Our robotics laboratory sends a walking robot into rough outdoor ground and loses radio contact and overview. We need a small six-wheeled research rover that follows it, relays its radio traffic and watches it by camera.

1. Two rovers a year, built in our own machining and sheet-metal shop. No moulds or press dies. The deburring tumbler takes neither long nor thin sheet.
2. Fits a case of 600 × 500 × 430 mm, however its wheels were left standing. At most 8 kg, ready to run.
3. All six wheels stay on the ground when any one stands on a 60 mm rock. At least 100 mm free under the body.
4. On flat ground the wheel loads lie within 10% of each other.
5. Drives at 0.1 m/s, turns on the spot, and climbs and stands on a 20° slope of firm sand.
6. Runs for 2 hours at 40 W mean draw. Recharges without opening the body.
7. Carries our 12 V units:
   - network camera with pan and tilt, 320 g, 7 W, four M3 holes in its base
   - wireless repeater, 94 × 108 × 25 mm, 120 g, 4 W
   - five-port network switch, 84 × 92 × 23 mm, 190 g, 3 W
   - lamp, 84 × 28 × 18 mm, 70 g, 6 W
8. Camera lens at least 270 mm above the ground when it looks level.
9. A stop button halts the rover's travel but leaves radio and camera working.
10. A 30 N sideways knock where any wheel meets the ground, or an 80 N downward push on any edge of the body, leaves nothing bent.
11. Works outdoors in dry weather, in sand and small stones.
12. One person can change a wheel with its drive, using hand tools.

The designer's answer:

**What the ground and the handling ask**

I size everything for the full 8 kg, or 78.5 N.

- Level ground: 13 N a wheel. On three wheels: 26 N.
- 20° slope, rolling resistance taken as 0.15: 78.5 × 0.342 + 0.15 × 73.8 = 38 N of thrust. That is 38 × 0.048 / 6 = 0.30 N m at each 96 mm wheel.
- 80 N on the end of a body that reaches 162 mm from its pivots: 13 N m of pitch.
- 30 N sideways at the ground, 142 mm below the middle of the suspension links: 4.3 N m.

**Decisions**

1. **Suspension without springs.** Suppose a 60 mm rock may change a wheel's load by only half of its 13 N. A spring must then be as soft as 0.11 N/mm, and it sags 120 mm under the rover's own weight. A rocker with one bogie at one end works, but behaves differently forwards and backwards. I choose two parallelogram bogies a side. They meet at the middle wheel and hang from a rocker jointed in its middle. The price is 24 link pivots.

2. **Equal wheel loads.** The steering gear makes each corner about 170 g heavier than a middle wheel with its legs, and the links don't share that. With links that load all wheels nearly alike, the middle wheels would carry over a tenth less than the corners. So each bogie post stands 128 mm from the rocker joint, and its links reach 72 mm to the corner and 117 mm to the middle leg. For balance, corner load × 72 = half the middle load × 117, so the links put 1.23 times as much on a middle wheel as on a corner. Of 7.4 kg, wheels, legs and steering gear take 4 × 0.57 + 2 × 0.40 = 3.1 kg straight to the ground. The links share out the other 4.3 kg, which makes 0.67 + 0.57 = 1.24 kg at a corner and 0.82 + 0.40 = 1.22 kg in the middle. Mast and camera alone would put the centre of mass about 12 mm ahead of the shafts: 69 N × 12 mm / (4 × 200 mm) = 1.0 N more on each front wheel and 1.0 N less on each rear one, nearly a fifth apart. A 394 g steel trim weight on the rear wall, 166 mm behind the shafts, leaves (7,000 g × 12 mm − 394 g × 166 mm) / 7,394 g = 2.5 mm. It stands 30 mm left of the middle, because the deck units stand right of it and would set the two sides 2% apart. Moving the deck pack to the rear would save the weight, but all the deck's leads would have to find new ways round it.

3. **Limits of travel.** A rubber-sleeved pin stops each bogie when the middle wheel has dropped 30°. A 4 mm pin in a 10.5 mm window stops the rocker's fold at 13°, with the middle wheel about 80 mm up. A lifted rover therefore keeps its legs spread.

4. **Body held at the mean of both sides.** A bevel-gear differential needs cut gears and shafts that reach the middle of the body. I use a crank on each body shaft, two ball-ended rods and a cross lever above the boards. Each crank takes half of the 13 N m: 6.5 / 0.032 = 203 N in each rod. Slots in the bridge plate stop the cranks at ±15°.

5. **Steered corners.** Skidding the corner wheels round needs 4 × 0.8 × 13 N × 0.2 m = 8.3 N m. The drives give 6 × 0.35 / 0.048 × 0.168 = 7.4 N m at their rating. So four corners steer, and a spot turn needs atan(200/168) = 50°. The steering axis passes through the tyre's middle. With 26 N on a 64 mm wide tyre, scrub takes about 0.8 × 26 × 0.016 = 0.33 N m. A standard 1 N m servo does it. A separate 8 mm stainless spindle in two sealed bearings keeps wheel loads out of the servo.

6. **Drive inside the wheel.** A 22 mm gear motor gives 0.35 N m at 20 rpm, against the 0.30 N m needed. It sits in a fixed 6061 tube. Two 25 × 32 × 4 mm sealed bearings, 24 mm apart, straddle the tyre's middle and carry the wheel. A floating dog passes only torque to the hub, so the gear shaft carries no weight. A disc running 0.45 mm inside the rim keeps stones from the bearings.

7. **Pivots that don't bend at a thread.** Each pivot is a 4 mm shoulder of 12.9 steel, right through a reamed hole. The worst knock is on a middle wheel if one leg takes it all. At the post it gives 4.3 N m of tilt and 30 N × 128 mm = 3.8 N m of yaw: √(4.3² + 3.8²) / 2 = 2.9 N m a shoulder, or 460 MPa. That steel yields near 1,080 MPa.

8. **Body.** Folded 1.21 mm pans of 5052 form floor and lid. Four flat walls screw to both. The side walls are slotted from below and lift off over the shafts.

9. **Camera height.** Two 20 × 20 mm slotted profiles rise from the floor at the front, braced by the walls. The camera hangs from a crossbar between them, and its head sits 300 mm above the ground.

10. **Supply.** One 14.8 V, 4 Ah pack holds 59 Wh, or 1.5 hours at best. I fit two, one on the floor and one on the deck. With 80% usable, 118 × 0.8 / 40 = 2.4 hours. The floor pack charges through a socket in the left wall, the deck pack at its own socket. The stop button opens the relay that feeds drives and steering only.

**Making two a year**

- Legs, links, rockers and steering parts: milled from 6061, or 7075 where small sections work hard. Most inside corners have 3.5 or 6.5 mm radii for ordinary cutters.
- Rims, sleeves, tubes, shafts and spindles: turned.
- Pans, walls, guards, camera plate and bridge: laser-cut, and the pans folded.
- Wheel caps: spun. Mast profiles: sawn. Trim weight: sawn from 60 × 8 mm steel bar, drilled, tapped and painted.
- Power, driver and deck boards: FR4, etched and soldered.
- Milled parts, guards, bridge and trim weight are tumbled. Sheets too long or too thin for that get a 0.25 mm edge break instead.
- Bought: tyres, motors, servos, bearings, most plain bushes, rod ends, packs, computer and profile fittings.

**Cables across moving joints**

Each side's bundles leave through grommets in the side wall near the body pivot, where movement is least. The corners' bundles are tied to the rockers, cross the links, and are tied again on the steering housings. The middle wheel's bundle is tied to its leg. A free loop down to each corner wheel takes up the steering.

**Order of assembly**

1. Build the six wheels on their motor tubes, and the four steering units.
2. Pin each shaft to its rocker half and crank, with the bearing block between them.
3. Fit the axles, mast posts, floor pack and boards to the floor, then the bridge, lever and rods. Set the rods until both rocker halves lie parallel to the floor.
4. Screw on the walls with their switches, charge socket, lamp, computer and trim weight.
5. Add the free rocker halves and the linkages. Lay the harnesses.
6. Close the lid with its units, then fit crossbar, camera and leads.

For service, a corner wheel comes off with its drive after one clamp screw, one snap ring and the motor plug. Two nuts release a whole corner once its cables are free.

**Check against the brief**

The rover can't be released until the ramp test of point 9 is passed and the seals of point 11 are fitted.

1. Two a year, no moulds or dies: met.
2. Case: met. 510 × 446 mm with the wheels at their widest sweep, about 530 mm long over the cable loops, 383 mm high. Mass: to be weighed. I budgeted 6.0 kg, but the pieces add up to an estimated 7.4 kg, trim weight included.
3. 60 mm rock: met by geometry; the middle wheel has about 80 mm up and 76 mm down. Under the body: met, 118 mm below the screw heads.
4. Equal loads: met by calculation. The 2.5 mm left over put 73 N × 2.5 mm / (4 × 200 mm) = 0.23 N more on each front wheel and 0.23 N less on each rear one. That is 4% of the mean 12.1 N apart, and the middle wheels lie between. The masses of leads and board parts are only estimated, so each wheel's load has to be weighed.
5. Speed: met, 20 rpm × 0.302 m = 0.1 m/s. Spot turn: met, ±90° of steering. Slope: the torque suffices; grip is to be tested. Standing there is to be tested too, since there is no brake, only gear friction and shorted windings.
6. Two hours: 2.4 by calculation, to be tested. Charging with the body closed: met.
7. Units carried: met. The camera hangs by its four M3 holes, repeater and switch lie on the lid, and the lamp is on the front wall. Together they draw 20 W, or 1.7 A of the 12 V converter's 3 A.
8. Lens height: met, 300 mm.
9. Stop button: met on level ground. On a slope it is to be tested: with their supply cut, the drives can't short the windings, and gear friction alone holds the rover. Before release the rover, loaded to 8 kg, must halt and stay put when the button is pressed on its way down a hard 20° ramp. If it rolls on, each gear motor needs a spring-applied brake that grips when the relay opens and holds more than 78.5 × 0.342 × 0.048 / 6 = 0.21 N m at its wheel; its length, mass, current and leads would then have to be worked out.
10. Knock and push: pivots hold by calculation; the whole rover is to be tested. The body bearings are only 17 mm apart, so a push on a corner puts about 600 N on the outer one, whose static rating is about 840 N.
11. Sand: to be tested. Bearings are sealed, but the body and the steering housings are not. Before release the shaft slots in the side walls and the housings' windows need seals, which aren't in the model yet.
12. Wheel change: met, with one clamp screw, one snap ring and one plug at each of the six wheels.

Two more trade-offs: there is no handle, so the rover is lifted by its body; and the packs must be unplugged for long storage, because the supply circuit draws a little current when off.

design.py (build123d, millimetres) builds the pieces and their assembly, and ends with product, the parts list, where each made piece names the folder of its shop programs. Its other words: bodies: what moves as one, the first standing still; joins: how the copies of a body hold; joints: a tree, each at 0 in the pose drawn; stops: copies that meet at the end of a range; loops: pins that close a linkage; rolls: how it runs on the floor; order: each copy with the way it comes from, and how far; show: about six seconds of the product at work; along: threaded on before the wire is fixed; yearly: how many are made in a year; spec: the ratings, loads, sizes and flows of such a product; drives: what moves each axis; harnesses: wires and cables with their ends, holds and runs, cut to length. Part 1 of 4:

FILE: design.py
"""Six-wheeled laboratory rover: two parallelogram bogies and a jointed rocker a side, four steered corners, a camera mast."""
import math
from collections import defaultdict, namedtuple
from functools import cache

from build123d import *


X, Y, Z = Vector(1, 0, 0), Vector(0, 1, 0), Vector(0, 0, 1)  # forward, left, up
LEAD_IN = 0.3  # chamfer on seats, spigots and tapped holes
CORNER_R, ROOT_R = 3.5, 6.5  # milled inside corners: pockets, outlines
GRIP, PIN_GRIP = 0.015, 0.02  # interference of bearing housings (N7) and of dowels
JOURNAL_PLAY, SPIGOT_PLAY = 0.01, 0.03  # of inner rings, which slide on (g6) up to a shoulder, and of pilots
PITCH = {2: 0.4, 3: 0.5, 4: 0.7, 5: 0.8, 6: 1}
CLEAR = {2: 2.4, 3: 3.4, 4: 4.5, 5: 5.5}

# Stance
WHEEL_PITCH, HALF_TRACK = 200, 168
TYRE_R, TYRE_W = 48, 64
TREAD_BLOCKS, TREAD_RIBS, TREAD_DEPTH = 48, 6, 1
INSERT_W, INSERT_BORE = TYRE_W - 10, 68  # the foam is stretched 3% over the rim
SHAFT_Z = 142
BOGIE_DROP, BOGIE_RISE = 30, 19  # a bogie's swing as the middle wheel goes down and up
ROCKER_SWING, STEER_LOCK = 15, 90

# Wheel; lengths along the axle count outward from the tyre's middle
RIM_D, RIM_BORE, RIM_TO, END_WALL = 70, 68.4, TYRE_W / 2, 1.5
BEAD_D, BEAD_W, RIDGE_D, RIDGE_W = 69.4, 5, 72, 1  # each bead is stretched onto its seat and bonded against a ridge
INNER_RIDGE_D = 75  # the inboard ridge keeps the drum's open end round
RIM_BOSS_D, RIM_BOSS_TO = 24, RIM_TO + 1  # the end wall thickens from the drum to the hub
RIM_WINDOW_D, RIM_WINDOW_PCD, RIM_WINDOWS = 15, 52, 9
CAP_R, CAP_FLAT_R, CAP_RISE, CAP_T, CAP_SEAT = 42, 7, 3.8, 0.61, 36
GEAR_D, GEAR_L, GEAR_FACE, GEAR_PILOT, GEAR_PCD = 22, 60, 18, 10, 17
GEAR_SHAFT_D, GEAR_SHAFT_L, GEAR_FLAT = 4, 11, 1.5
WHEEL_BEARING = (25, 32, 4)  # 6705-2RS: bore, outside, width
COLLAR_D, COLLAR_FROM, COLLAR_TO, COLLAR_LAND = 26.4, -6, 14, 1.5  # a land for each bearing's inner ring
TUBE_D, TUBE_BORE, TUBE_FROM, TUBE_TO = WHEEL_BEARING[0] - JOURNAL_PLAY, 22.2, -44, GEAR_FACE + 2.5
HUB_D, HUB_FROM, HUB_TO, HUB_PCD, HUB_PILOT, HUB_END = 22, 23, RIM_TO - 2 * END_WALL, 16, 8, 44
DOG_SIZE, DOG_FROM, DOG_BORE_PLAY = (20, 6.5, 5.8), 21.1, 0.02  # the drive dog slides onto the gear shaft's flat
HUB_SLOT, HUB_BORE_D = (DOG_SIZE[1] + 0.1, 4.2), 4.5  # width and depth: the dog floats in it and passes only torque
SLEEVE_D, SLEEVE_FROM, SLEEVE_SEAT_D, SLEEVE_STEP_D = 34.8, -13.5, WHEEL_BEARING[1] - GRIP, 30.4
SLEEVE_SLIP_D, SLEEVE_RELIEF_D, SLEEVE_RAMP = WHEEL_BEARING[1] + JOURNAL_PLAY, 32.4, 3  # the inboard seat is H7, and the bore between the seats is relieved
SLEEVE_NOSE_D, SLEEVE_NOSE_FROM = 32.4, 19.5
RING_T, RING_SLOT, BORE_GROOVE_D, TUBE_GROOVE_D = 1.2, 1.3, 33, 24.2  # snap rings SB 32 and SW 25
GUARD_D, GUARD_T, GUARD_AT = 67.5, 1.21, -27  # it runs 0.45 clear of the rim and keeps stones from the sealed bearings
THRUST_WASHER = (25.3, 35, 1)  # between a hinged leg's guard and the outer snap ring
GUARD_SCREWS = [(-7, 24.5), (7, 24.5)]

# Legs; heights count from the axle
LEG_IN, LEG_OUT = -41, -34
TUBE_GROOVES = (LEG_IN - RING_SLOT, GUARD_AT + GUARD_T + THRUST_WASHER[2] + 0.1)  # for the snap rings on both sides of the legs
EYE_R, LUG_W, LUG_DROP, SLIT, CLAMP_DROP = 16.5, 18, 23, 3.6, 19
PAD_FROM, PAD_TO, PAD_R = 19, 30, 31.5
BRACKET_W, ARM_FROM, ARM_TO = 22, 50, 55
LEG_W, LEG_X, LEG_FACE, LEG_T, LEG_TOP = 16, 11, -33, 10, 122
KNEE_FROM, KNEE_TO = 51, 58
LEG_POCKET = (12, 28)
LEG_BUSH_D, LEG_BUSH_FLANGE, LEG_BUSH_FROM, LEG_BUSH_TO = 28, 32, -0.9, 5.8
LEG_BUSH_FIT = (LEG_BUSH_D + 0.06, WHEEL_BEARING[0] + 0.1)  # pressed in, running on the motor tube

# Bogies
LINK_GAP, LINK_H, LINK_T, LINK_END = 40, 14, 8.2, 7  # with its bushes a link has 0.3 of end play on each pivot
POST_X, LINK_Y = 128, 125
LINK_MIDDLE, LINK_CORNER = (LEG_X - POST_X, 5), (WHEEL_PITCH - POST_X, -7)  # end pivots, from the centre pivot
LINK_STEPS = (-39, -29, 22, 32)
LINK_POCKETS, LINK_POCKET_H, LINK_SKIN = [(-111, -44, LINK_MIDDLE[1]), (-36, -6, 0), (36, 66, LINK_CORNER[1])], 11, 1.2  # from, to, middle plane
PIVOT_D, PIVOT_BUSH_D = 4, 5.5
PIVOT_L, STUD_L = 20, 14  # shoulders, each right through a reamed hole so that its thread is not bent
POST_W, POST_T, POST_TONGUE, POST_SCREWS = 14, 10, 29, (0, -23)
POST_POCKET, POST_POCKET_Z = (9.5, 11.5), 9.8
STOP_PIN_D, STOP_PIN_L, BUFFER_D = 4, 28, 8
STOP_X = -(LINK_GAP / 2 * math.cos(math.radians(BOGIE_DROP)) - LINK_H / 2 - BUFFER_D / 2) / math.sin(math.radians(BOGIE_DROP))

# Rockers and differential
ROCKER_Y, ROCKER_T, ROCKER_H, ROCKER_HUB_R = 106, 8, 18, 12
ROCKER_SLOT_H, ROCKER_SLOTS = 12, [(46, 21), (71, 21), (92.5, 14)]  # middle and length; the last one ends short of the post's screws
PINNED_HUB, FREE_HUB, ROCKER_LAP = (-14, -5), (-4, 8), (18, 32)
# The rocker droops at its joint whichever way the bogies swing. A pin in the pinned half's tail meets the side of a window in the free half
# at BOGIE_RISE, so that the legs of a lifted rover hang spread
FOLD_R, FOLD_PIN, FOLD_WINDOW_D, ROCKER_TAIL = 25, (4, 16), 10.5, 30
RISE, MIDDLE_ARM = math.radians(BOGIE_RISE), POST_X - LEG_X
ROCKER_FOLD = 2 * math.atan2(MIDDLE_ARM * (1 - math.cos(RISE)), SHAFT_Z - TYRE_R - MIDDLE_ARM * math.sin(RISE))
FOLD_PIN_TURN = ROCKER_FOLD - 2 * math.asin((FOLD_WINDOW_D - FOLD_PIN[0]) / 4 / FOLD_R)
SHAFT_D, SHAFT_FROM, SHAFT_TO, SHAFT_COLLAR_D, CROSS_PIN_D = 10, 53, 118, 12.5, 3
SHAFT_CLIP, SHAFT_CHAMFER = (9.6, 1.1), 0.5  # groove for DIN 471
BODY_BEARING, BODY_FLANGE = (10, 19, 5), (21, 1)  # F6800-2RS
BLOCK_Y, BLOCK_W, BLOCK_T, BLOCK_TOP, BLOCK_SCREW_X = 72, 38, 20, 13.6, 14.5
BLOCK_BOSS_D, BLOCK_BOSS_L = 24, 5  # round the inner bearing
FOOT_L, FOOT_T, FOOT_H, FOOT_SCREW_X = 108, 7, 5, 50  # the feet spread the body's pitching moment over the floor
CRANK_R, CRANK_W, CRANK_T, CRANK_BOSS, CRANK_HUB_R, CRANK_Y = 32, 10, 6.5, 0.8, 9.5, 53.5
LEVER_T, LEVER_HUB_R, LEVER_PIVOT, LEVER_BUSH_D = 7.4, 8.5, (8, 16), 10  # an ISO 7379 shoulder screw bears the body's pitching moment
ROD_L, ROD_Y, BALL_W, WASHER_T, ROD_END_L = 60, 50, 6, 0.5, 21
BRIDGE_T, BRIDGE_ROOT, BRIDGE_NOSE_R, BRIDGE_NOTCH = 6.35, 34, 10, (18, 15)
COLLAR_Y = (BLOCK_Y + BLOCK_T / 2 + BODY_FLANGE[1], ROCKER_Y + PINNED_HUB[0])
CIRCLIP_Y = ROCKER_Y + FREE_HUB[1] + 1.1
BRIDGE_Z = SHAFT_Z + BLOCK_TOP
LEVER_Z = SHAFT_Z + CRANK_R - BALL_W / 2 - WASHER_T - LEVER_T / 2

# Steering; heights count from the ground, y from the steering axis
HOUSING_R, HOUSING_BACK, HOUSING_FROM, HOUSING_TO, HOUSING_WALL = 27, -34, 117, 172, 1.2
HOUSING_SCREWS = [(-22.5, -12.5), (22.5, -12.5)]
WINDOW_W, WINDOW_TOP, LEAD_GAP_W, LEAD_GAP_TOP = 20.6, 148, 37, 126
UPRIGHT_W, UPRIGHT_FACE, UPRIGHT_WEB, UPRIGHT_FROM, UPRIGHT_SCREW_X = 26, -45, 7, 115, 6.5
STUD_SEAT, STUD_RECESS_D = 4, 8  # the metal under a pivot stud's head, and the head's recess
STEER_BEARING, STEER_FLANGE, STEER_SPACER_L = (8, 16, 5), (18, 1.1), 3  # F688-2RS, its flange, and the spacer between the inner rings
BASE_FROM, BASE_PLATE_T, KEEL_W, KEEL_END, BASE_BOSS_R = 108, 2.5, 20, 21, 17
BASE_TO = BASE_FROM + 2 * (STEER_BEARING[2] - STEER_FLANGE[1]) + STEER_SPACER_L
STACK_FROM, STACK_TO = BASE_FROM - STEER_FLANGE[1], BASE_TO + STEER_FLANGE[1]
LOCK_R, LOCK_PIN, LOCK_SLOT, LOCK_STOP = 13.5, (3, 12), (3.6, 3), STEER_LOCK + 5  # the pin and arc slot that stop the steering
SPINDLE_Z = TYRE_R + ARM_TO
SPINDLE_FLANGE_D, SPINDLE_FLANGE_T, SPINDLE_PCD, SPINDLE_PILOT = 21.5, 3, 15.5, 6
SPINDLE_SHOULDER_D, SPINDLE_PILOT_L, SPINDLE_CLIP = 10.2, 4, (7.6, 1)  # groove for DIN 471, 0.9 H13 cut wide: 0.2 of play
TONGUE_W, TONGUE_FROM, TONGUE_TO = 4, BASE_TO + 3, BASE_TO + 6
HORN_D, HORN_T, HORN_HUB_D, HORN_H, HORN_PCD, HORN_GAP = 20, 2.5, 9, 4.5, 14, 0.5  # round 25T horn
COUPLING_SIZE, COUPLING_SLOT, COUPLING_BORE = (23, 12, 4.5), (TONGUE_W + 0.04, 3), 6  # the bore clears the horn's screw
SERVO_PILLAR_L = 22
SERVO_L, SERVO_W, SERVO_AXIS, SERVO_UP, SERVO_DOWN = 40.4, 20, 10.1, 10, 26.7  # standard servo case
SERVO_EARS, SERVO_EAR_T, SERVO_COLLAR, SPLINE_D, SPLINE_L = 54.5, 2.5, 1.6, 5.9, 3.8
SERVO_HOLES = [(x, y) for y in (-34.85, 14.65) for x in (-5, 5)]
SERVO_Z, HORN_FACE = BASE_TO + SERVO_PILLAR_L + SERVO_EAR_T, SERVO_UP + SERVO_COLLAR + HORN_GAP + HORN_H

# Body: floor and lid are folded pans, and the four walls are screwed to the flanges of both
IN_X, IN_Y, FLOOR_Z, DECK_Z = 161, 87, 121, 243
WALL_T, REAR_WALL_T = 0.91, 1.21
EDGE_BREAK = 0.25  # on the cut edges of the sheets that are too long or too thin to be tumbled
BODY_X, BODY_Y, REAR_X = IN_X + WALL_T, IN_Y + WALL_T, -IN_X - REAR_WALL_T
PAN_T, PAN_BEND_R, PAN_FLANGE, FLANGE_SCREW_Z, RELIEF = 1.21, 1.3, 13, 8, 1.5
BEND_OUT, TRAY_Z = PAN_BEND_R + PAN_T, FLOOR_Z + PAN_T
WALL_H, WALL_SCREWS_Z = DECK_Z - BEND_OUT - FLOOR_Z, (FLOOR_Z + FLANGE_SCREW_Z, DECK_Z - FLANGE_SCREW_Z)
SIDE_SCREWS, END_SCREWS = (-150, -36, 105), (-56, 56)
CLINCH_HOLE, SHAFT_SLOT, GROMMET_HOLE, GROMMET_PANEL = 4.2, 15, 16, 1
GROMMETS_X, GROMMET_Z = (-22, 0, 22), 182
CHARGE_SOCKET, CHARGE_D, CHARGE_DEPTH, CHARGE_CUP_L, CHARGE_PCD = (-58, 218), 10, 12, 3, 3.5  # x, z on the left wall; M8 socket to IEC 61076-2-104
DECK_GROMMET = (42, 73)
STOP_BUTTON, PILOT_LAMP, MAIN_SWITCH, NETWORK_PORT = (-56, 222), (-38, 218), (-18, 212), (57, 220)  # y, z on the rear wall
LAMP_Z, LAMP_SIZE, LAMP_SCREW_Y = 192, (18, 84, 28), 30
TRIM_AT, TRIM_SIZE = (30, 166), (105, 60, 8)  # y, z on the rear wall; this weight balances mast and camera
TRIM_SCREWS = [(y, z) for y in (-30, 30) for z in (-20, 20)]
PANEL_PLAY, SWITCH_BUSH_D, SWITCH_KEY, PILOT_D = 0.2, 12, (1.8, 0.8), 8  # the key in the main switch's hole: width, depth
PACK_X, PACK_SIZE, STRAP_Y, STRAP_W, PAD_T = -129, (43, 137, 28), 35, 16, 1.5
PACK_TOP = TRAY_Z + PAD_T + PACK_SIZE[2]
COMPUTER_X, COMPUTER_Z, COMPUTER_SIZE, COMPUTER_JACK_X, COMPUTER_PILLAR_L = -114, 201, (90, 60), -48, 20
COMPUTER_SOCKET = (10, -24)
COMPUTER_SCREWS = [(x, z) for x in (-22, 40) for z in (-25, 25)]
BOARD_T, BOARD_EDGE, STANDOFF_L = 1.6, 4.5, 8
POWER_BOARD, POWER_BOARD_AT = (80, 140), (-62, 0)
DRIVER_BOARD, DRIVER_BOARD_AT = (100, 72), [(78, 41), (78, -41)]
DECK_BOARD, DECK_BOARD_AT, DECK_BOARD_SCREWS = (60, 26), (-1, 72), [(-25.5, 0), (25.5, 0)]
DECK_SOCKETS = [(11.5 * (k - 1.5), 3) for k in range(4)]
MOTOR_SOCKETS, SERVO_SOCKETS = {"rear": ("J2", -29), "middle": ("J3", 1), "front": ("J4", 19)}, {"rear": ("J5", -15), "front": ("J6", 33)}  # along a driver board

# Deck units: middle and size
REPEATER_AT, REPEATER_SIZE, AERIAL_X, AERIAL_TOP = (-94, -22), (94, 108, 25), -30, 336
SWITCH_AT, SWITCH_SIZE, PORT_PITCH, PORT_Z = (-4, -39), (84, 92, 23), 15.5, 12
DECK_PACK_AT, DECK_PACK_SIZE, POUCH_L = (82, -13), (68, 144, 23), 48

# Mast: 20 x 20 profile with slot 6
PROFILE, SLOT_LIP, CORE_D, PROFILE_CAP_T = 20, 1.5, 4.2, 2.5
SLOT = [(0, 3), (SLOT_LIP, 3), (SLOT_LIP, 6), (2.9, 6), (6.3, 2.7)]  # depth, half width
MAST_X, MAST_Y, MAST_TOP, MAST_SCREW_Z = IN_X - PROFILE / 2, IN_Y - PROFILE / 2, 373, 228
CROSSBAR_L, CROSSBAR_PIVOT_Z, CAMERA_LEAN, ANGLE_T = 126, 362, 25, 3
PLATE_T, PLATE_R, PLATE_HOLE_R, PLATE_REAR, PLATE_SCREW_Y = 1.52, 47, 23, -54, 34
CAMERA_X, CAMERA_R, CAMERA_REAR, CAMERA_BASE_H, HEAD_DROP, HEAD_R, BALL_HALF = 3, 44, -58, 26, 68, 42, 22
CAMERA_SCREWS = [(x, side * y) for x, y in ((-36, 35), (24, 20)) for side in (1, -1)]

# Drilled holes. kind: drill, pin (drilled, with a lead-in), ream, tap or sunk (countersunk for that screw); depth is that of the full diameter or thread
Bore = namedtuple("Bore", "at along d depth kind blind", defaults=("drill", False))


def around(diameter, count, start=0):
    """Points on a pitch circle."""
    turns = [math.radians(start + 360 * k / count) for k in range(count)]
    return [(diameter / 2 * math.cos(t), diameter / 2 * math.sin(t)) for t in turns]


def board_screws(size):
    return [(i * (size[0] / 2 - BOARD_EDGE), j * (size[1] / 2 - BOARD_EDGE)) for i in (-1, 1) for j in (-1, 1)]


HUB_SCREWS, GEAR_SCREWS, SPINDLE_SCREWS, COUPLING_SCREWS = around(HUB_PCD, 4, 45), around(GEAR_PCD, 3, 90), around(SPINDLE_PCD, 3, 270), around(HORN_PCD, 2, 90)
PIVOT_Z = (SHAFT_Z - LINK_GAP / 2, SHAFT_Z + LINK_GAP / 2)
LINK_PIVOTS = (LINK_MIDDLE, (0, 0), LINK_CORNER)
BASE_H, CLAMP_Y = BASE_TO - BASE_FROM, (LEG_IN + LEG_OUT) / 2
PIN_Y = (CRANK_Y + CRANK_T / 2, ROCKER_Y + sum(PINNED_HUB) / 2)
FOLD_PIN_AT = Vector(-FOLD_R * math.cos(FOLD_PIN_TURN), PINNED_HUB[0], -FOLD_R * math.sin(FOLD_PIN_TURN))
BOARD_POSTS = [(at[0] + x, at[1] + y) for size, at in [(POWER_BOARD, POWER_BOARD_AT), *((DRIVER_BOARD, at) for at in DRIVER_BOARD_AT)] for x, y in board_screws(size)]
BLOCK_SCREWS = [(i * BLOCK_SCREW_X, j * BLOCK_Y) for j in (1, -1) for i in (1, -1)]
FOOT_Y = (BLOCK_T - FOOT_T) / 2
FOOT_SCREWS = [(i * FOOT_SCREW_X, j * (BLOCK_Y + FOOT_Y)) for j in (1, -1) for i in (1, -1)]
UPRIGHT_SCREWS = [(side * UPRIGHT_SCREW_X, UPRIGHT_FACE + UPRIGHT_WEB / 2 + 0.5) for side in (1, -1)]

CLAMP_HOLES = [Bore((LUG_W / 2, CLAMP_Y, -CLAMP_DROP), -X, CLEAR[3], (LUG_W - SLIT) / 2), Bore((-LUG_W / 2, CLAMP_Y, -CLAMP_DROP), X, 3, (LUG_W - SLIT) / 2, "tap")]
RIM_HOLES = [Bore((x, y, RIM_BOSS_TO), -Z, d, RIM_BOSS_TO - RIM_TO + END_WALL)
             for d, spots in ((CLEAR[3], HUB_SCREWS), (RIM_WINDOW_D, around(RIM_WINDOW_PCD, RIM_WINDOWS))) for x, y in spots]
SLEEVE_HOLES = [Bore((x, y, HUB_TO + END_WALL), -Z, CLEAR[3], END_WALL) for x, y in HUB_SCREWS]
HUB_HOLES = [Bore((x, y, HUB_FROM), Z, 3, HUB_TO - HUB_FROM, "tap") for x, y in HUB_SCREWS]
TUBE_HOLES = [Bore((x, y, TUBE_TO), -Z, 2, TUBE_TO - GEAR_FACE, "sunk") for x, y in GEAR_SCREWS]
BRACKET_HOLES = [*CLAMP_HOLES, Bore((0, LEG_OUT, 0), -Y, WHEEL_BEARING[0], LEG_OUT - LEG_IN, "ream"), *(Bore((x, LEG_IN, z), Y, 3, GUARD_AT - LEG_IN, "sunk") for x, z in GUARD_SCREWS),
                 Bore((0, 0, ARM_TO), -Z, SPINDLE_PILOT, ARM_TO - ARM_FROM, "ream"), Bore((0, -LOCK_R, ARM_TO), -Z, LOCK_PIN[0] - PIN_GRIP, ARM_TO - ARM_FROM, "ream"),
                 *(Bore((x, y, ARM_FROM), Z, 3, ARM_TO - ARM_FROM, "sunk") for x, y in SPINDLE_SCREWS)]
CLAMPED_LEG_HOLES = [*CLAMP_HOLES, Bore((0, LEG_IN, 0), Y, WHEEL_BEARING[0], LEG_OUT - LEG_IN, "ream"), *(Bore((LEG_X, LEG_FACE, z - TYRE_R), Y, PIVOT_D, LEG_T, "ream") for z in PIVOT_Z)]
HINGED_GUARD_SCREWS = [(x, LEG_IN if x < 0 else LEG_FACE, z) for x, z in GUARD_SCREWS]
HINGED_LEG_HOLES = [Bore((0, LEG_FACE, 0), Y, LEG_BUSH_D, GUARD_AT - LEG_FACE, "ream"), *(Bore(at, Y, 3, GUARD_AT - at[1], "sunk") for at in HINGED_GUARD_SCREWS),
                    *(Bore((-LEG_X, LEG_FACE, z - TYRE_R), Y, PIVOT_D, LEG_T, "ream") for z in PIVOT_Z)]
LINK_HOLES = [Bore((x, y + LINK_T / 2, 0), -Y, PIVOT_BUSH_D, LINK_T, "ream") for x, y in LINK_PIVOTS]
POST_HOLES = [*(Bore((0, POST_T, z - SHAFT_Z), -Y, PIVOT_D, POST_T, "ream") for z in PIVOT_Z), *(Bore((x, POST_T, 0), -Y, 3, POST_T, "tap") for x in POST_SCREWS),
              Bore((STOP_X, POST_T, 0), -Y, STOP_PIN_D - PIN_GRIP, POST_T, "ream")]
ROCKER_END_HOLES = [*(Bore((POST_X + x, ROCKER_T / 2, 0), -Y, CLEAR[3], ROCKER_T) for x in POST_SCREWS), Bore((POST_X + STOP_X, ROCKER_T / 2, 0), -Y, STOP_PIN_D, ROCKER_T, "ream")]
PINNED_ROCKER_HOLES = [*ROCKER_END_HOLES, Bore((0, PINNED_HUB[1], 0), -Y, SHAFT_D, PINNED_HUB[1] - PINNED_HUB[0], "ream"),
                       Bore(FOLD_PIN_AT + Y * (PINNED_HUB[1] - PINNED_HUB[0]), -Y, FOLD_PIN[0] - PIN_GRIP, PINNED_HUB[1] - PINNED_HUB[0], "ream"),
                       Bore((0, PIN_Y[1] - ROCKER_Y, ROCKER_HUB_R), -Z, CROSS_PIN_D, 2 * ROCKER_HUB_R, "pin")]
FREE_ROCKER_HOLES = [*ROCKER_END_HOLES, Bore((0, FREE_HUB[1], 0), -Y, SHAFT_D + 2, FREE_HUB[1] - FREE_HUB[0], "ream"), Bore((FOLD_R, ROCKER_T / 2, 0), -Y, FOLD_WINDOW_D, ROCKER_T)]
SHAFT_HOLES = [Bore((SHAFT_D / 2, 0, PIN_Y[0] - SHAFT_FROM), -X, CROSS_PIN_D, SHAFT_D, "pin"), Bore((0, SHAFT_D / 2, PIN_Y[1] - SHAFT_FROM), -Y, CROSS_PIN_D, SHAFT_D, "pin")]
BLOCK_HOLES = [Bore((0, -BLOCK_T / 2, 0), Y, BODY_BEARING[1] - GRIP, BLOCK_T, "ream"),
               *(Bore((side * BLOCK_SCREW_X, 0, z), way, 4, 9.5, "tap", True) for side in (1, -1) for z, way in ((BLOCK_TOP, -Z), (TRAY_Z - SHAFT_Z, Z))),
               *(Bore((side * FOOT_SCREW_X, FOOT_Y, TRAY_Z - SHAFT_Z), Z, 3, FOOT_H, "tap") for side in (1, -1))]
CRANK_HOLES = [Bore((0, CRANK_T + CRANK_BOSS, 0), -Y, SHAFT_D, CRANK_T + CRANK_BOSS, "ream"), Bore((0, CRANK_T, CRANK_R), -Y, 3, CRANK_T, "tap"), Bore((CRANK_HUB_R, CRANK_T / 2, 0), -X, CROSS_PIN_D, 2 * CRANK_HUB_R, "pin")]
LEVER_HOLES = [Bore((0, 0, LEVER_T / 2), -Z, LEVER_BUSH_D, LEVER_T, "ream"), *(Bore((0, side * ROD_Y, LEVER_T / 2), -Z, 3, LEVER_T, "tap") for side in (1, -1))]
BRIDGE_HOLES = [Bore((-ROD_L, 0, BRIDGE_T), -Z, LEVER_PIVOT[0], BRIDGE_T, "ream"), *(Bore((x, y, BRIDGE_T), -Z, CLEAR[4], BRIDGE_T) for x, y in BLOCK_SCREWS)]
BASE_HOLES = [Bore((0, 0, BASE_H), -Z, STEER_BEARING[1] - GRIP, BASE_H, "ream"), *(Bore((x, y, BASE_H), -Z, 3, BASE_H, "tap") for x, y in SERVO_HOLES),
              *(Bore((x, y, BASE_H), -Z, CLEAR[3], BASE_PLATE_T) for x, y in HOUSING_SCREWS), *(Bore((x, y, 0), Z, CLEAR[3], UPRIGHT_FROM - BASE_FROM) for x, y in UPRIGHT_SCREWS)]
UPRIGHT_HOLES = [*(Bore((0, 0, z - UPRIGHT_FROM), Y, PIVOT_D, STUD_SEAT + LEAD_IN, "ream") for z in PIVOT_Z),
                 *(Bore((x, y - UPRIGHT_FACE, 0), Z, 3, 7, "tap", True) for x, y in UPRIGHT_SCREWS)]
HOUSING_HOLES = [Bore((x, y, BASE_TO - HOUSING_FROM), Z, 3, 7, "tap", True) for x, y in HOUSING_SCREWS]
SPINDLE_HOLES = [Bore((x, y, 0), Z, 3, SPINDLE_FLANGE_T, "tap") for x, y in SPINDLE_SCREWS]
COUPLING_HOLES = [Bore((0, 0, COUPLING_SIZE[2]), -Z, COUPLING_BORE, COUPLING_SIZE[2]), *(Bore((x, y, COUPLING_SIZE[2]), -Z, 3, COUPLING_SIZE[2], "sunk") for x, y in COUPLING_SCREWS)]
MAST_HOLES = [Bore((0, 0, 0), Z, 5, 14, "tap")]
TRIM_HOLES = [Bore((x, y, 0), Z, 3, TRIM_SIZE[2], "tap") for x, y in TRIM_SCREWS]
TRIM_SPOTS = [(TRIM_AT[0] + y, TRIM_AT[1] + z) for y, z in TRIM_SCREWS]

ON, UNDER = (Align.CENTER, Align.CENTER, Align.MIN), (Align.CENTER, Align.CENTER, Align.MAX)


def half_section(*points):
    """The sketch of a turned piece, from (radius, z) points."""
    with BuildSketch(Plane.XZ) as section:
        with BuildLine():
            Polyline(*points, close=True)
        make_face()
    return section.sketch


def clip_groove(r, z, d, width):
    return [(r, z), (d / 2, z), (d / 2, z + width), (r, z + width)]


def side_view(y):
    """The plane across y on which x and z are drawn."""
    return Plane.XZ.offset(-y)


def inside_corners(sketch):
    """The corners of an outline that a cutter leaves round."""
    face = sketch.faces()[0]
    metal = lambda v: sum(face.is_inside((v.X + x, v.Y + y, 0)) for x, y in around(0.2, 24, 7))
    return [v for v in face.outer_wire().vertices() if metal(v) > 13]


def cut_holes(holes):
    """Cuts drilled holes, with their chamfers and points, from the piece that is being built."""
    for hole in holes:
        r, deep = hole.d / 2, hole.depth
        mouth = [(r, 0)] if hole.kind == "drill" else [(r + LEAD_IN, 0), (r, LEAD_IN)]
        end = [(r, deep - LEAD_IN), (r + LEAD_IN, deep), (0, deep)] if hole.kind == "ream" else [(r, deep), (0, deep)]
        if hole.kind == "sunk":  # ISO 10642 head
            head, r = 1.12 * hole.d, CLEAR[hole.d] / 2
            mouth, end = [(head, 0), (r, head - r)], [(r, deep), (0, deep)]
        if hole.blind:
            core, drilled = r - PITCH[hole.d] / 2, deep + 3 * PITCH[hole.d]
            end = [(r, deep), (core, deep), (core, drilled), (0, drilled + 0.6 * core)]
        cutter = Solid.revolve(half_section((0, 0), *mouth, *end).face(), 360, Axis.Z)
        add(Plane(hole.at, z_dir=hole.along) * cutter, mode=Mode.SUBTRACT)


def cut_slot(z, width, depth):
    """Cuts an open slot along x, with lead-ins, from the face at z of the piece that is being built; a positive depth goes up."""
    half, c = width / 2, math.copysign(LEAD_IN, depth)
    flank = [(half + LEAD_IN, z), (half, z + c), (half, z + depth)]
    with BuildSketch(Plane.YZ) as section:
        Polygon(*flank, *((-y, h) for y, h in flank[::-1]), align=None)
    extrude(section.sketch, HUB_D, both=True, mode=Mode.SUBTRACT)


# ---------------------------------------------------------------- wheel

RIDGE_AT = RIM_TO - BEAD_W
SLEEVE_RELIEF = [(SLEEVE_SLIP_D / 2, COLLAR_FROM + 0.5), (SLEEVE_RELIEF_D / 2, COLLAR_FROM + 0.5 + SLEEVE_RAMP), (SLEEVE_RELIEF_D / 2, COLLAR_TO - 1), (SLEEVE_SEAT_D / 2, COLLAR_TO)]


@cache
def make_rim():
    r, bore, pilot, c = RIM_D / 2, RIM_BORE / 2, HUB_PILOT / 2, LEAD_IN
    seat = lambda ridge: [(r, RIDGE_AT - RIDGE_W), (ridge, RIDGE_AT - RIDGE_W), (ridge, RIDGE_AT - c), (ridge - c, RIDGE_AT), (r, RIDGE_AT), (r, RIM_TO - c), (r - c, RIM_TO)]
    with BuildPart() as rim:
        revolve(half_section((bore + c, -RIM_TO), *((x, -z) for x, z in seat(INNER_RIDGE_D / 2)[::-1]), *seat(RIDGE_D / 2), (RIM_BOSS_D / 2, RIM_BOSS_TO), (pilot, RIM_BOSS_TO),
                             (pilot, RIM_TO - END_WALL), (bore, RIM_TO - END_WALL), (bore, c - RIM_TO)))
        cut_holes(RIM_HOLES)
    return rim.part


@cache
def make_bearing_sleeve():
    r, nose, seat, slip, step, c = SLEEVE_D / 2, SLEEVE_NOSE_D / 2, SLEEVE_SEAT_D / 2, SLEEVE_SLIP_D / 2, SLEEVE_STEP_D / 2, LEAD_IN
    groove, shoulder, end = COLLAR_FROM - WHEEL_BEARING[2], COLLAR_TO + WHEEL_BEARING[2], HUB_TO + END_WALL
    with BuildPart() as sleeve:
        revolve(half_section((slip + c, SLEEVE_FROM), (r - c, SLEEVE_FROM), (r, SLEEVE_FROM + c), (r, SLEEVE_NOSE_FROM), (nose, SLEEVE_NOSE_FROM), (nose, end - c), (nose - c, end),
                             (HUB_PILOT / 2, end), (HUB_PILOT / 2, HUB_TO), (step, HUB_TO), (step, shoulder), (seat, shoulder), *SLEEVE_RELIEF[::-1], (slip, SLEEVE_FROM + c)))
        with Locations((0, 0, groove)):
            Cylinder(BORE_GROOVE_D / 2, RING_SLOT, align=UNDER, mode=Mode.SUBTRACT)
        cut_holes(SLEEVE_HOLES)
    return sleeve.part


@cache
def make_motor_tube():
    r, collar, bore, c = TUBE_D / 2, COLLAR_D / 2, TUBE_BORE / 2, LEAD_IN
    grooves = [p for z in TUBE_GROOVES for p in clip_groove(r, z, TUBE_GROOVE_D, RING_SLOT)]
    lands = [p for z in (COLLAR_FROM, COLLAR_TO - COLLAR_LAND) for p in ((r, z), (collar, z), (collar, z + COLLAR_LAND), (r, z + COLLAR_LAND))]
    with BuildPart() as tube:
        revolve(half_section((bore + c, TUBE_FROM), (r - c, TUBE_FROM), (r, TUBE_FROM + c), *grooves, *lands,
                             (r, TUBE_TO - c), (r - c, TUBE_TO), (GEAR_PILOT / 2, TUBE_TO), (GEAR_PILOT / 2, GEAR_FACE), (bore, GEAR_FACE), (bore, TUBE_FROM + c)))
        cut_holes(TUBE_HOLES)
    return tube.part


@cache
def make_drive_dog():
    length, width, thick = DOG_SIZE
    with BuildPart() as dog:
        with BuildSketch():
            RectangleRounded(length, width, 1)
        extrude(amount=thick)
        with BuildSketch():  # D bore
            Circle((GEAR_SHAFT_D + DOG_BORE_PLAY) / 2)
            with Locations((GEAR_FLAT + DOG_BORE_PLAY / 2, 0)):
                Rectangle(GEAR_SHAFT_D, GEAR_SHAFT_D, align=(Align.MIN, Align.CENTER), mode=Mode.SUBTRACT)
        extrude(amount=thick, mode=Mode.SUBTRACT)
    return dog.part


HUB_BORE_END, HUB_RELIEF_D, HUB_RELIEF_W = GEAR_FACE + GEAR_SHAFT_L + 2, 3.8, 1.5


@cache
def make_drive_hub():
    r, pilot, bore, c = HUB_D / 2, (HUB_PILOT - SPIGOT_PLAY) / 2, HUB_BORE_D / 2, LEAD_IN
    with BuildPart() as hub:
        revolve(half_section((bore + c, HUB_FROM), (r - c, HUB_FROM), (r, HUB_FROM + c), (r, HUB_TO - c), (r - c, HUB_TO), (pilot, HUB_TO), (pilot, CAP_SEAT - c), (pilot - c, CAP_SEAT),
                             (HUB_RELIEF_D / 2, CAP_SEAT), (HUB_RELIEF_D / 2, CAP_SEAT + HUB_RELIEF_W), (2.5, CAP_SEAT + HUB_RELIEF_W), (2.5, HUB_END - 0.6), (1.9, HUB_END), (0, HUB_END),  # M5
                             (0, HUB_BORE_END + 0.6 * bore), (bore, HUB_BORE_END), (bore, HUB_FROM + c)))
        cut_slot(HUB_FROM, *HUB_SLOT)
        cut_holes(HUB_HOLES)
    return hub.part


@cache
def make_wheel_cap():
    slope = math.atan2(CAP_RISE, CAP_R - CAP_FLAT_R)
    with BuildPart() as cap:
        revolve(half_section((CLEAR[5] / 2, 0), (CAP_FLAT_R, 0), (CAP_R, CAP_RISE), (CAP_R + CAP_T * math.sin(slope), CAP_RISE - CAP_T * math.cos(slope)),
                             (CAP_FLAT_R + CAP_T * math.tan(slope / 2), -CAP_T), (CLEAR[5] / 2, -CAP_T)))
    return cap.part


@cache
def make_stone_guard():
    with BuildPart() as guard:
        Cylinder(GUARD_D / 2, GUARD_T, align=ON)
        Hole(TUBE_D / 2 + 0.3)
        with Locations(*GUARD_SCREWS):
            Hole(CLINCH_HOLE / 2)
    return guard.part


def make_thrust_washer():
    return ring(*THRUST_WASHER)


# ---------------------------------------------------------------- legs and steering


def clamp_outline(*shank):
    """A leg's side view: its shank, and the slit eye with two lugs that clamps the motor tube."""
    with BuildSketch(side_view(LEG_IN)) as leg:
        Polygon(*shank, align=None)
        Circle(EYE_R)
        Rectangle(LUG_W, LUG_DROP, align=(Align.CENTER, Align.MAX))
        fillet(inside_corners(leg), ROOT_R)
        Rectangle(SLIT, LUG_DROP, align=(Align.CENTER, Align.MAX), mode=Mode.SUBTRACT)
    return leg.sketch


@cache
def make_wheel_bracket():
    half = BRACKET_W / 2
    with BuildPart() as bracket:
        extrude(clamp_outline((-half, 0), (half, 0), (half, ARM_TO), (-half, ARM_TO)), LEG_OUT - LEG_IN, dir=Y)
        for low, high, end in ((ARM_FROM, ARM_TO, half), (PAD_FROM, PAD_TO, GUARD_AT)):  # arm over the tyre, pad for the guard
            with Locations((0, LEG_OUT, low)):
                Box(BRACKET_W, end - LEG_OUT, high - low, align=(Align.CENTER, Align.MIN, Align.MIN))
        cut_holes(BRACKET_HOLES)
    return bracket.part


def add_leg_head(x):
    """The knee of a middle leg, and the upright above it that takes both links."""
    with Locations((x, LEG_FACE + LEG_T, KNEE_FROM)):
        Box(LEG_W, LEG_T, LEG_TOP - KNEE_FROM, align=(Align.CENTER, Align.MAX, Align.MIN))
        Box(LEG_W, LEG_FACE + LEG_T - LEG_IN, KNEE_TO - KNEE_FROM, align=(Align.CENTER, Align.MAX, Align.MIN))
    with BuildSketch(side_view(LEG_FACE)) as pocket:
        with Locations((x, SHAFT_Z - TYRE_R)):
            RectangleRounded(*LEG_POCKET, CORNER_R)
    extrude(pocket.sketch, LEG_T - LINK_SKIN, dir=Y, mode=Mode.SUBTRACT)


@cache
def make_clamped_leg():
    near, far = LEG_X - LEG_W / 2, LEG_X + LEG_W / 2
    with BuildPart() as leg:
        extrude(clamp_outline((near, 0), (EYE_R, 0), (far, PAD_TO), (far, KNEE_TO), (near, KNEE_TO)), LEG_OUT - LEG_IN, dir=Y)
        add_leg_head(LEG_X)
        cut_holes(CLAMPED_LEG_HOLES)
    return leg.part


@cache
def make_hinged_leg():
    with BuildPart() as leg:
        with BuildSketch(side_view(LEG_FACE)) as eye:  # lies inside the rim, beside the clamped leg's eye
            Polygon((-EYE_R, 0), (BRACKET_W / 2, 0), (BRACKET_W / 2, PAD_TO), (-LEG_X - LEG_W / 2, PAD_TO), (-LEG_X - LEG_W / 2, PAD_FROM), align=None)
            Circle(PAD_R, mode=Mode.INTERSECT)
            Circle(EYE_R + 0.5)
            fillet(inside_corners(eye), ROOT_R)
        extrude(amount=GUARD_AT - LEG_FACE, dir=Y)
        with BuildSketch(side_view(LEG_OUT)):  # joggle
            with Locations((-LEG_X, PAD_FROM)):
                Rectangle(LEG_W, PAD_TO - PAD_FROM, align=(Align.CENTER, Align.MIN))
            Circle(PAD_R, mode=Mode.INTERSECT)
        extrude(amount=LEG_FACE - LEG_OUT, dir=Y)
        with Locations((-LEG_X, CLAMP_Y, PAD_FROM)):
            Box(LEG_W, LEG_OUT - LEG_IN, KNEE_TO - PAD_FROM, align=ON)
        add_leg_head(-LEG_X)
        cut_holes(HINGED_LEG_HOLES)
    return leg.part


@cache
def make_leg_bush():
    r, bore, flange, end, c = LEG_BUSH_FIT[0] / 2, LEG_BUSH_FIT[1] / 2, LEG_BUSH_FLANGE / 2, LEG_BUSH_TO, LEAD_IN
    with BuildPart() as bush:
        revolve(half_section((bore, LEG_BUSH_FROM), (flange, LEG_BUSH_FROM), (flange, 0), (r, 0), (r, end - c), (r - c, end), (bore + c, end), (bore, end - c)))
    return bush.part


SPINDLE_SHOULDER, SPINDLE_GROOVE = STACK_FROM - SPINDLE_Z, STACK_TO - SPINDLE_Z


@cache
def make_spindle():
    pilot, flange, shoulder, r = (SPINDLE_PILOT - SPIGOT_PLAY) / 2, SPINDLE_FLANGE_D / 2, SPINDLE_SHOULDER_D / 2, (STEER_BEARING[0] - JOURNAL_PLAY) / 2
    top, end, c = TONGUE_TO - SPINDLE_Z, -SPINDLE_PILOT_L, LEAD_IN
    with BuildPart() as spindle:
        revolve(half_section((0, end), (pilot - c, end), (pilot, end + c), (pilot, 0), (flange, 0), (flange, SPINDLE_FLANGE_T), (shoulder, SPINDLE_FLANGE_T), (shoulder, SPINDLE_SHOULDER),
                             (r, SPINDLE_SHOULDER), *clip_groove(r, SPINDLE_GROOVE, *SPINDLE_CLIP), (r, top - c), (r - c, top), (0, top)))
        with Locations(*[(side * (TONGUE_W / 2 + r), 0, TONGUE_FROM - SPINDLE_Z) for side in (1, -1)]):
            Box(2 * r, 3 * r, r, align=ON, mode=Mode.SUBTRACT)
        cut_holes(SPINDLE_HOLES)
    return spindle.part


@cache
def make_servo_coupling():
    length, width, thick = COUPLING_SIZE
    with BuildPart() as coupling:
        with BuildSketch():
            SlotOverall(length, width, rotation=90)
        extrude(amount=thick)
        cut_slot(thick, COUPLING_SLOT[0], -COUPLING_SLOT[1])
        cut_holes(COUPLING_HOLES)
    return coupling.part


def d_outline(z, inset, corner):
    """The steering housing's plan, drawn in by inset."""
    r, back = HOUSING_R - inset, HOUSING_BACK + inset
    with BuildSketch(Plane.XY.offset(z)) as plan:
        with BuildLine():
            Polyline((-r, 0), (-r, back), (r, back), (r, 0))
            ThreePointArc((r, 0), (0, r), (-r, 0))
        make_face()
        fillet(plan.vertices().group_by(Axis.Y)[0], corner)
    return plan.sketch


@cache
def make_steering_base():
    with BuildPart() as base:
        with BuildSketch() as keel:
            with Locations((0, UPRIGHT_FACE)):
                Rectangle(KEEL_W, KEEL_END - UPRIGHT_FACE, align=(Align.CENTER, Align.MIN))
            fillet(keel.vertices().group_by(Axis.Y)[-1], CORNER_R)
            Circle(BASE_BOSS_R)
            fillet(keel.vertices().filter_by(lambda v: 1 < abs(v.Y) < BASE_BOSS_R), ROOT_R)
        extrude(amount=BASE_H)
        extrude(d_outline(BASE_H, HOUSING_WALL + 0.1, ROOT_R), -BASE_PLATE_T)
        fillet(base.edges().filter_by(Axis.Z).filter_by(lambda e: abs(abs(e.center().X) - KEEL_W / 2) < 0.01 and 0 < e.center().Y - HOUSING_BACK < 2), 1.7)
        with BuildSketch():  # lightening pocket
            with Locations((0, -24.5)):
                RectangleRounded(KEEL_W - 5, 14, CORNER_R)
        extrude(amount=BASE_H - BASE_PLATE_T, mode=Mode.SUBTRACT)
        with BuildSketch():
            with BuildLine(mode=Mode.PRIVATE):
                sweep_of_pin = CenterArc((0, 0), LOCK_R, 270 - LOCK_STOP, 2 * LOCK_STOP)
            SlotArc(sweep_of_pin, LOCK_SLOT[0])
        extrude(amount=LOCK_SLOT[1], mode=Mode.SUBTRACT)
        with Locations((0, UPRIGHT_FACE + UPRIGHT_WEB / 2, UPRIGHT_FROM - BASE_FROM)):  # the upright's seat
            Box(KEEL_W, UPRIGHT_WEB, BASE_H, align=ON, mode=Mode.SUBTRACT)
        cut_holes(BASE_HOLES)
    return base.part


@cache
def make_steering_housing():
    height, skirt = HOUSING_TO - HOUSING_FROM, BASE_TO - HOUSING_FROM
    with BuildPart() as housing:
        extrude(d_outline(0, 0, 5), height)
        extrude(d_outline(0, HOUSING_WALL, ROOT_R), skirt, mode=Mode.SUBTRACT)
        with BuildSketch() as room:
            add(d_outline(0, HOUSING_WALL, ROOT_R))
            with Locations(*[(math.copysign(HOUSING_R - 3, x), y) for x, y in HOUSING_SCREWS]):  # ribs for the screws
                Circle(4.5, mode=Mode.SUBTRACT)
            fillet(room.vertices().filter_by(lambda v: 1 < abs(v.Y - HOUSING_SCREWS[0][1]) < 6), ROOT_R)
        extrude(amount=height - HOUSING_WALL, mode=Mode.SUBTRACT)
        with Locations((0, HOUSING_BACK, 0)):
            for width, top in ((WINDOW_W, WINDOW_TOP), (LEAD_GAP_W, LEAD_GAP_TOP)):  # ways for the servo's ear and its lead
                Box(width, 4 * HOUSING_WALL, top - HOUSING_FROM, align=ON, mode=Mode.SUBTRACT)
        cut_holes(HOUSING_HOLES)
    return housing.part


@cache
def make_corner_upright():
    depth = HOUSING_BACK - UPRIGHT_FACE - 0.2
    with BuildPart() as upright:
        Box(UPRIGHT_W, depth, HOUSING_TO - UPRIGHT_FROM, align=(Align.CENTER, Align.MIN, Align.MIN))
        with BuildSketch(side_view(UPRIGHT_WEB)):  # channel for the base's keel and the servo's ear
            RectangleRounded(WINDOW_W, 2 * (WINDOW_TOP + 4 - UPRIGHT_FROM), ROOT_R)
        extrude(amount=depth, dir=Y, mode=Mode.SUBTRACT)
        with BuildSketch(side_view(LINK_SKIN)):  # lightening pocket
            with Locations((0, SHAFT_Z - UPRIGHT_FROM - 2.5)):
                RectangleRounded(WINDOW_W - 2, 22, ROOT_R)
        extrude(amount=depth, dir=Y, mode=Mode.SUBTRACT)
        with BuildSketch(side_view(STUD_SEAT)):
            with Locations(*[(0, z - UPRIGHT_FROM) for z in PIVOT_Z]):
                Circle(STUD_RECESS_D / 2)
        extrude(amount=depth, dir=Y, mode=Mode.SUBTRACT)
        cut_holes(UPRIGHT_HOLES)
    return upright.part


# ---------------------------------------------------------------- bogies, rockers and differential


@cache
def make_bogie_link():
    (x0, y0), (x1, y1), (a, b, c, d), t = LINK_MIDDLE, LINK_CORNER, LINK_STEPS, LINK_T / 2
    with BuildPart() as link:
        with BuildSketch() as plan:
            Polygon((x0 - LINK_END, y0 - t), (a, y0 - t), (a, -t), (c, -t), (c, y1 - t), (x1 + LINK_END, y1 - t),
                    (x1 + LINK_END, y1 + t), (d, y1 + t), (d, t), (b, t), (b, y0 + t), (x0 - LINK_END, y0 + t), align=None)
            fillet(inside_corners(plan), CORNER_R)
        extrude(amount=LINK_H / 2, both=True)
        for start, end, y in LINK_POCKETS:
            with BuildSketch(side_view(y - t)):
                with Locations(((start + end) / 2, 0)):
                    RectangleRounded(end - start, LINK_POCKET_H, CORNER_R)
            extrude(amount=LINK_T - LINK_SKIN, dir=Y, mode=Mode.SUBTRACT)
        cut_holes(LINK_HOLES)
    return link.part


@cache
def make_bogie_post():
    with BuildPart() as post:
        with BuildSketch(side_view(0)) as tee:
            SlotCenterToCenter(LINK_GAP, POST_W, rotation=90)
            Rectangle(POST_TONGUE, POST_W - 2, align=(Align.MAX, Align.CENTER))
            fillet(inside_corners(tee), ROOT_R)
        extrude(amount=POST_T, dir=Y)
        with BuildSketch(side_view(0)):
            with Locations((0, POST_POCKET_Z), (0, -POST_POCKET_Z)):
                RectangleRounded(*POST_POCKET, CORNER_R)
        extrude(amount=POST_T - LINK_SKIN, dir=Y, mode=Mode.SUBTRACT)
        cut_holes(POST_HOLES)
    return post.part


def rocker_outline(y, start, end, hub):
    """A length of the rocker's side view, with the hub or without."""
    with BuildSketch(side_view(y)) as beam:
        with Locations((start, 0)):
            Rectangle(end - start, ROCKER_H, align=(Align.MIN, Align.CENTER))
        if hub:
            Circle(ROCKER_HUB_R)
            fillet(inside_corners(beam), ROOT_R)
        for x, length in ROCKER_SLOTS:
            with Locations((x, 0)):
                SlotOverall(length, ROCKER_SLOT_H, mode=Mode.SUBTRACT)
    return beam.sketch


@cache
def make_pinned_rocker():
    with BuildPart() as rocker:
        extrude(rocker_outline(PINNED_HUB[0], -ROCKER_TAIL, ROCKER_LAP[1], True), PINNED_HUB[1] - PINNED_HUB[0], dir=Y)
        extrude(rocker_outline(PINNED_HUB[1], *ROCKER_LAP, False), ROCKER_T, dir=Y)
        extrude(rocker_outline(-ROCKER_T / 2, ROCKER_LAP[0], POST_X + POST_W / 2, False), ROCKER_T, dir=Y)
        cut_holes(PINNED_ROCKER_HOLES)
    return rocker.part


@cache
def make_free_rocker():
    with BuildPart() as rocker:
        extrude(rocker_outline(-ROCKER_T / 2, 0, POST_X + POST_W / 2, True), ROCKER_T, dir=Y)
        with BuildSketch(side_view(FREE_HUB[0])):
            Circle(ROCKER_HUB_R - 2)
        extrude(amount=FREE_HUB[1] - FREE_HUB[0], dir=Y)
        cut_holes(FREE_ROCKER_HOLES)
    return rocker.part


@cache
def make_body_shaft():
    r, collar, end, c = (SHAFT_D - JOURNAL_PLAY) / 2, SHAFT_COLLAR_D / 2, SHAFT_TO - SHAFT_FROM, SHAFT_CHAMFER
    a, b = COLLAR_Y[0] - SHAFT_FROM, COLLAR_Y[1] - SHAFT_FROM
    with BuildPart() as shaft:
        revolve(half_section((0, 0), (r - c, 0), (r, c), (r, a), (collar, a), (collar, b), (r, b), *clip_groove(r, CIRCLIP_Y - SHAFT_FROM, *SHAFT_CLIP), (r, end - c), (r - c, end), (0, end)))
        cut_holes(SHAFT_HOLES)
    return shaft.part


@cache
def make_bearing_block():
    with BuildPart() as block:
        with Locations((0, BLOCK_BOSS_L / 2, BLOCK_TOP)):
            Box(BLOCK_W, BLOCK_T - BLOCK_BOSS_L, BRIDGE_Z - TRAY_Z, align=UNDER)
        Cylinder(BLOCK_BOSS_D / 2, BLOCK_T, rotation=(90, 0, 0))
        with BuildSketch(side_view(BLOCK_T / 2 - FOOT_T)) as feet:
            with Locations((0, TRAY_Z - SHAFT_Z)):
                Rectangle(BLOCK_W, BRIDGE_Z - TRAY_Z, align=(Align.CENTER, Align.MIN))
                Rectangle(FOOT_L, FOOT_H, align=(Align.CENTER, Align.MIN))
            fillet(inside_corners(feet), ROOT_R)
        extrude(amount=FOOT_T, dir=Y)
        cut_holes(BLOCK_HOLES)
    return block.part


@cache
def make_crank():
    with BuildPart() as crank:
        with BuildSketch(side_view(0)) as arm:
            with Locations((0, CRANK_R / 2)):
                SlotCenterToCenter(CRANK_R, CRANK_W, rotation=90)
            Circle(CRANK_HUB_R)
            fillet(inside_corners(arm), ROOT_R)
        extrude(amount=CRANK_T, dir=Y)
        with BuildSketch(side_view(CRANK_T)):  # bears on the inner ring only
            Circle(SHAFT_COLLAR_D / 2 + 0.15)
        extrude(amount=CRANK_BOSS, dir=Y)
        cut_holes(CRANK_HOLES)
    return crank.part


@cache
def make_differential_lever():
    with BuildPart() as lever:
        with BuildSketch() as plan:
            SlotCenterToCenter(2 * ROD_Y, CRANK_W, rotation=90)
            Circle(LEVER_HUB_R)
            fillet(inside_corners(plan), ROOT_R)
        extrude(amount=LEVER_T / 2, both=True)
        cut_holes(LEVER_HOLES)
    return lever.part

@cache
def make_bridge():
    half, end, swing = BLOCK_W / 2, BLOCK_Y + BLOCK_T / 2, math.radians(ROCKER_SWING)
    stop = (BLOCK_TOP + BRIDGE_T) * math.tan(swing) + CRANK_W / 2 / math.cos(swing)
    nose = -ROD_L - BRIDGE_NOSE_R
    with BuildPart() as bridge:
        with BuildSketch() as plan:
            Polygon((half + 1, -end), (half + 1, end), (-half - 1, end), (-half - 1, BRIDGE_ROOT), (nose, BRIDGE_NOSE_R - 2), (nose, 2 - BRIDGE_NOSE_R), (-half - 1, -BRIDGE_ROOT), (-half - 1, -end), align=None)
            Polygon((11, -44), (11, 44), (-11, 44), (-11, BRIDGE_ROOT - 6), (-50, 4), (-50, -4), (-11, 6 - BRIDGE_ROOT), (-11, -44), align=None, mode=Mode.SUBTRACT)  # window
            fillet(plan.vertices(), CORNER_R)
            with Locations((0, end), (0, -end)):  # between each pair of screws
                RectangleRounded(BRIDGE_NOTCH[0], 2 * BRIDGE_NOTCH[1], CORNER_R, mode=Mode.SUBTRACT)
            with Locations((0, PIN_Y[0]), (0, -PIN_Y[0])):  # the slots' ends stop the cranks
                Rectangle(2 * stop, CRANK_T + 1.5, mode=Mode.SUBTRACT)
        extrude(amount=BRIDGE_T)
        cut_holes(BRIDGE_HOLES)
    return bridge.part


# ---------------------------------------------------------------- body and mast

# A pan's flanges: which way each faces, how far out it stands, where it begins and ends, and its nuts
FLAT_X, FLAT_Y, NOTCH_X, NOTCH_Y = IN_X - BEND_OUT - RELIEF, IN_Y - BEND_OUT - RELIEF, IN_X - PROFILE - RELIEF, IN_Y - PROFILE - RELIEF
FLANGES = [(0, IN_X, (-NOTCH_Y, NOTCH_Y), END_SCREWS), (180, IN_X, (-FLAT_Y, FLAT_Y), END_SCREWS),
           (90, IN_Y, (-NOTCH_X, FLAT_X), [-x for x in SIDE_SCREWS]), (270, IN_Y, (-FLAT_X, NOTCH_X), SIDE_SCREWS)]
DECK_BOARD_POSTS = [(DECK_BOARD_AT[0] + x, DECK_BOARD_AT[1] + y) for x, y in DECK_BOARD_SCREWS]


def pan_flat():
    """The flat of a pan, up to where its bends begin, notched for the mast."""
    with BuildSketch() as flat:
        for turn, out, (start, end), _ in FLANGES:
            with Locations(Rot(0, 0, turn) * Pos(0, start)):
                Rectangle(out - BEND_OUT, end - start, align=Align.MIN)
    return flat.sketch


def tray_floor():
    with BuildSketch() as floor:
        add(pan_flat())
        with Locations((NOTCH_X, 0)):  # ears under the mast
            Rectangle(FLAT_X - NOTCH_X, 2 * FLAT_Y, align=(Align.MIN, Align.CENTER))
        with Locations((MAST_X, MAST_Y), (MAST_X, -MAST_Y)):
            Rectangle(PROFILE, PROFILE)
        for d, places in ((CLINCH_HOLE, BOARD_POSTS), (CLEAR[4], BLOCK_SCREWS), (CLEAR[3], FOOT_SCREWS), (CLEAR[5], [(MAST_X, MAST_Y), (MAST_X, -MAST_Y)])):
            with Locations(*places):
                Circle(d / 2, mode=Mode.SUBTRACT)
        with Locations((PACK_X, 0)), GridLocations(PACK_SIZE[0] + 2, 2 * STRAP_Y, 2, 2):
            SlotOverall(STRAP_W + 4, 2.5, rotation=90, mode=Mode.SUBTRACT)
    return floor.sketch


def lid_top():
    """Seen from below: the lid is folded flanges up and turned over about x."""
    with BuildSketch() as top:
        add(pan_flat())
        for d, places in ((CLEAR[3], DECK_BOARD_POSTS), (GROMMET_HOLE, [DECK_GROMMET])):
            with Locations(*[(x, -y) for x, y in places]):
                Circle(d / 2, mode=Mode.SUBTRACT)
    return top.sketch


def pan(flat):
    with BuildPart() as folded:
        extrude(flat, PAN_T)
        for turn, out, (start, end), nuts in FLANGES:
            way, along = X.rotate(Axis.Z, turn), Y.rotate(Axis.Z, turn)
            with BuildSketch(Plane(way * (out - BEND_OUT) + along * start + Z * BEND_OUT, x_dir=way, z_dir=-along)):
                Circle(BEND_OUT)
                Circle(PAN_BEND_R, mode=Mode.SUBTRACT)
                Rectangle(BEND_OUT, BEND_OUT, align=(Align.MIN, Align.MAX), mode=Mode.INTERSECT)
                with Locations((PAN_BEND_R, 0)):
                    Rectangle(PAN_T, PAN_FLANGE - BEND_OUT, align=Align.MIN)
            extrude(amount=end - start, dir=along)
            cut_holes([Bore(way * out + along * s + Z * FLANGE_SCREW_Z, -way, CLINCH_HOLE, PAN_T) for s in nuts])
    return folded.part


@cache
def make_floor_tray():
    return pan(tray_floor())


@cache
def make_lid():
    return pan(lid_top())


def wall(half_length, screws, holes, thick=WALL_T, slotted=False):
    """A wall, lying flat, with its two rows of screws and other holes (place along it, height over the ground, diameter)."""
    with BuildPart() as panel:
        with BuildSketch():
            Rectangle(2 * half_length, WALL_H, align=(Align.CENTER, Align.MIN))
            for s, z, d in [*holes, *((s, z, CLEAR[3] + PANEL_PLAY) for s in screws for z in WALL_SCREWS_Z)]:
                with Locations((s, z - FLOOR_Z)):
                    Circle(d / 2, mode=Mode.SUBTRACT)
            if slotted:  # it goes down over the body shaft
                SlotCenterToCenter(2 * (SHAFT_Z - FLOOR_Z), SHAFT_SLOT, rotation=90, mode=Mode.SUBTRACT)
        extrude(amount=thick)
    return panel.part


SIDE_WALL_HOLES = [(MAST_X, MAST_SCREW_Z, CLEAR[4]), *((x, GROMMET_Z, GROMMET_HOLE) for x in GROMMETS_X)]


@cache
def make_right_wall():
    return wall(IN_X, SIDE_SCREWS, SIDE_WALL_HOLES, slotted=True)


@cache
def make_left_wall():
    return wall(IN_X, SIDE_SCREWS, [*SIDE_WALL_HOLES, (*CHARGE_SOCKET, CHARGE_D + PANEL_PLAY), *((COMPUTER_X + x, COMPUTER_Z + z, CLEAR[3]) for x, z in COMPUTER_SCREWS)], slotted=True)


@cache
def make_front_wall():
    return wall(BODY_Y, END_SCREWS, [(0, LAMP_Z, 12), (LAMP_SCREW_Y, LAMP_Z, CLEAR[3]), (-LAMP_SCREW_Y, LAMP_Z, CLEAR[3]), (MAST_Y, MAST_SCREW_Z, CLEAR[4]), (-MAST_Y, MAST_SCREW_Z, CLEAR[4])])


@cache
def make_rear_wall():
    with BuildPart() as panel:
        switches = [(*at, d + PANEL_PLAY) for at, d in ((STOP_BUTTON, SWITCH_BUSH_D), (PILOT_LAMP, PILOT_D), (MAIN_SWITCH, SWITCH_BUSH_D))]
        add(wall(BODY_Y, END_SCREWS, [*switches, *((y, z, CLEAR[3]) for y, z in TRIM_SPOTS)], REAR_WALL_T))
        with Locations((MAIN_SWITCH[0], MAIN_SWITCH[1] - FLOOR_Z + SWITCH_BUSH_D / 2)):
            Box(SWITCH_KEY[0], 2 * SWITCH_KEY[1], REAR_WALL_T, align=ON)
        with Locations((NETWORK_PORT[0], NETWORK_PORT[1] - FLOOR_Z)):
            Box(17.5, 17, 2 * REAR_WALL_T, mode=Mode.SUBTRACT)  # the computer's RJ45 jack
    return panel.part
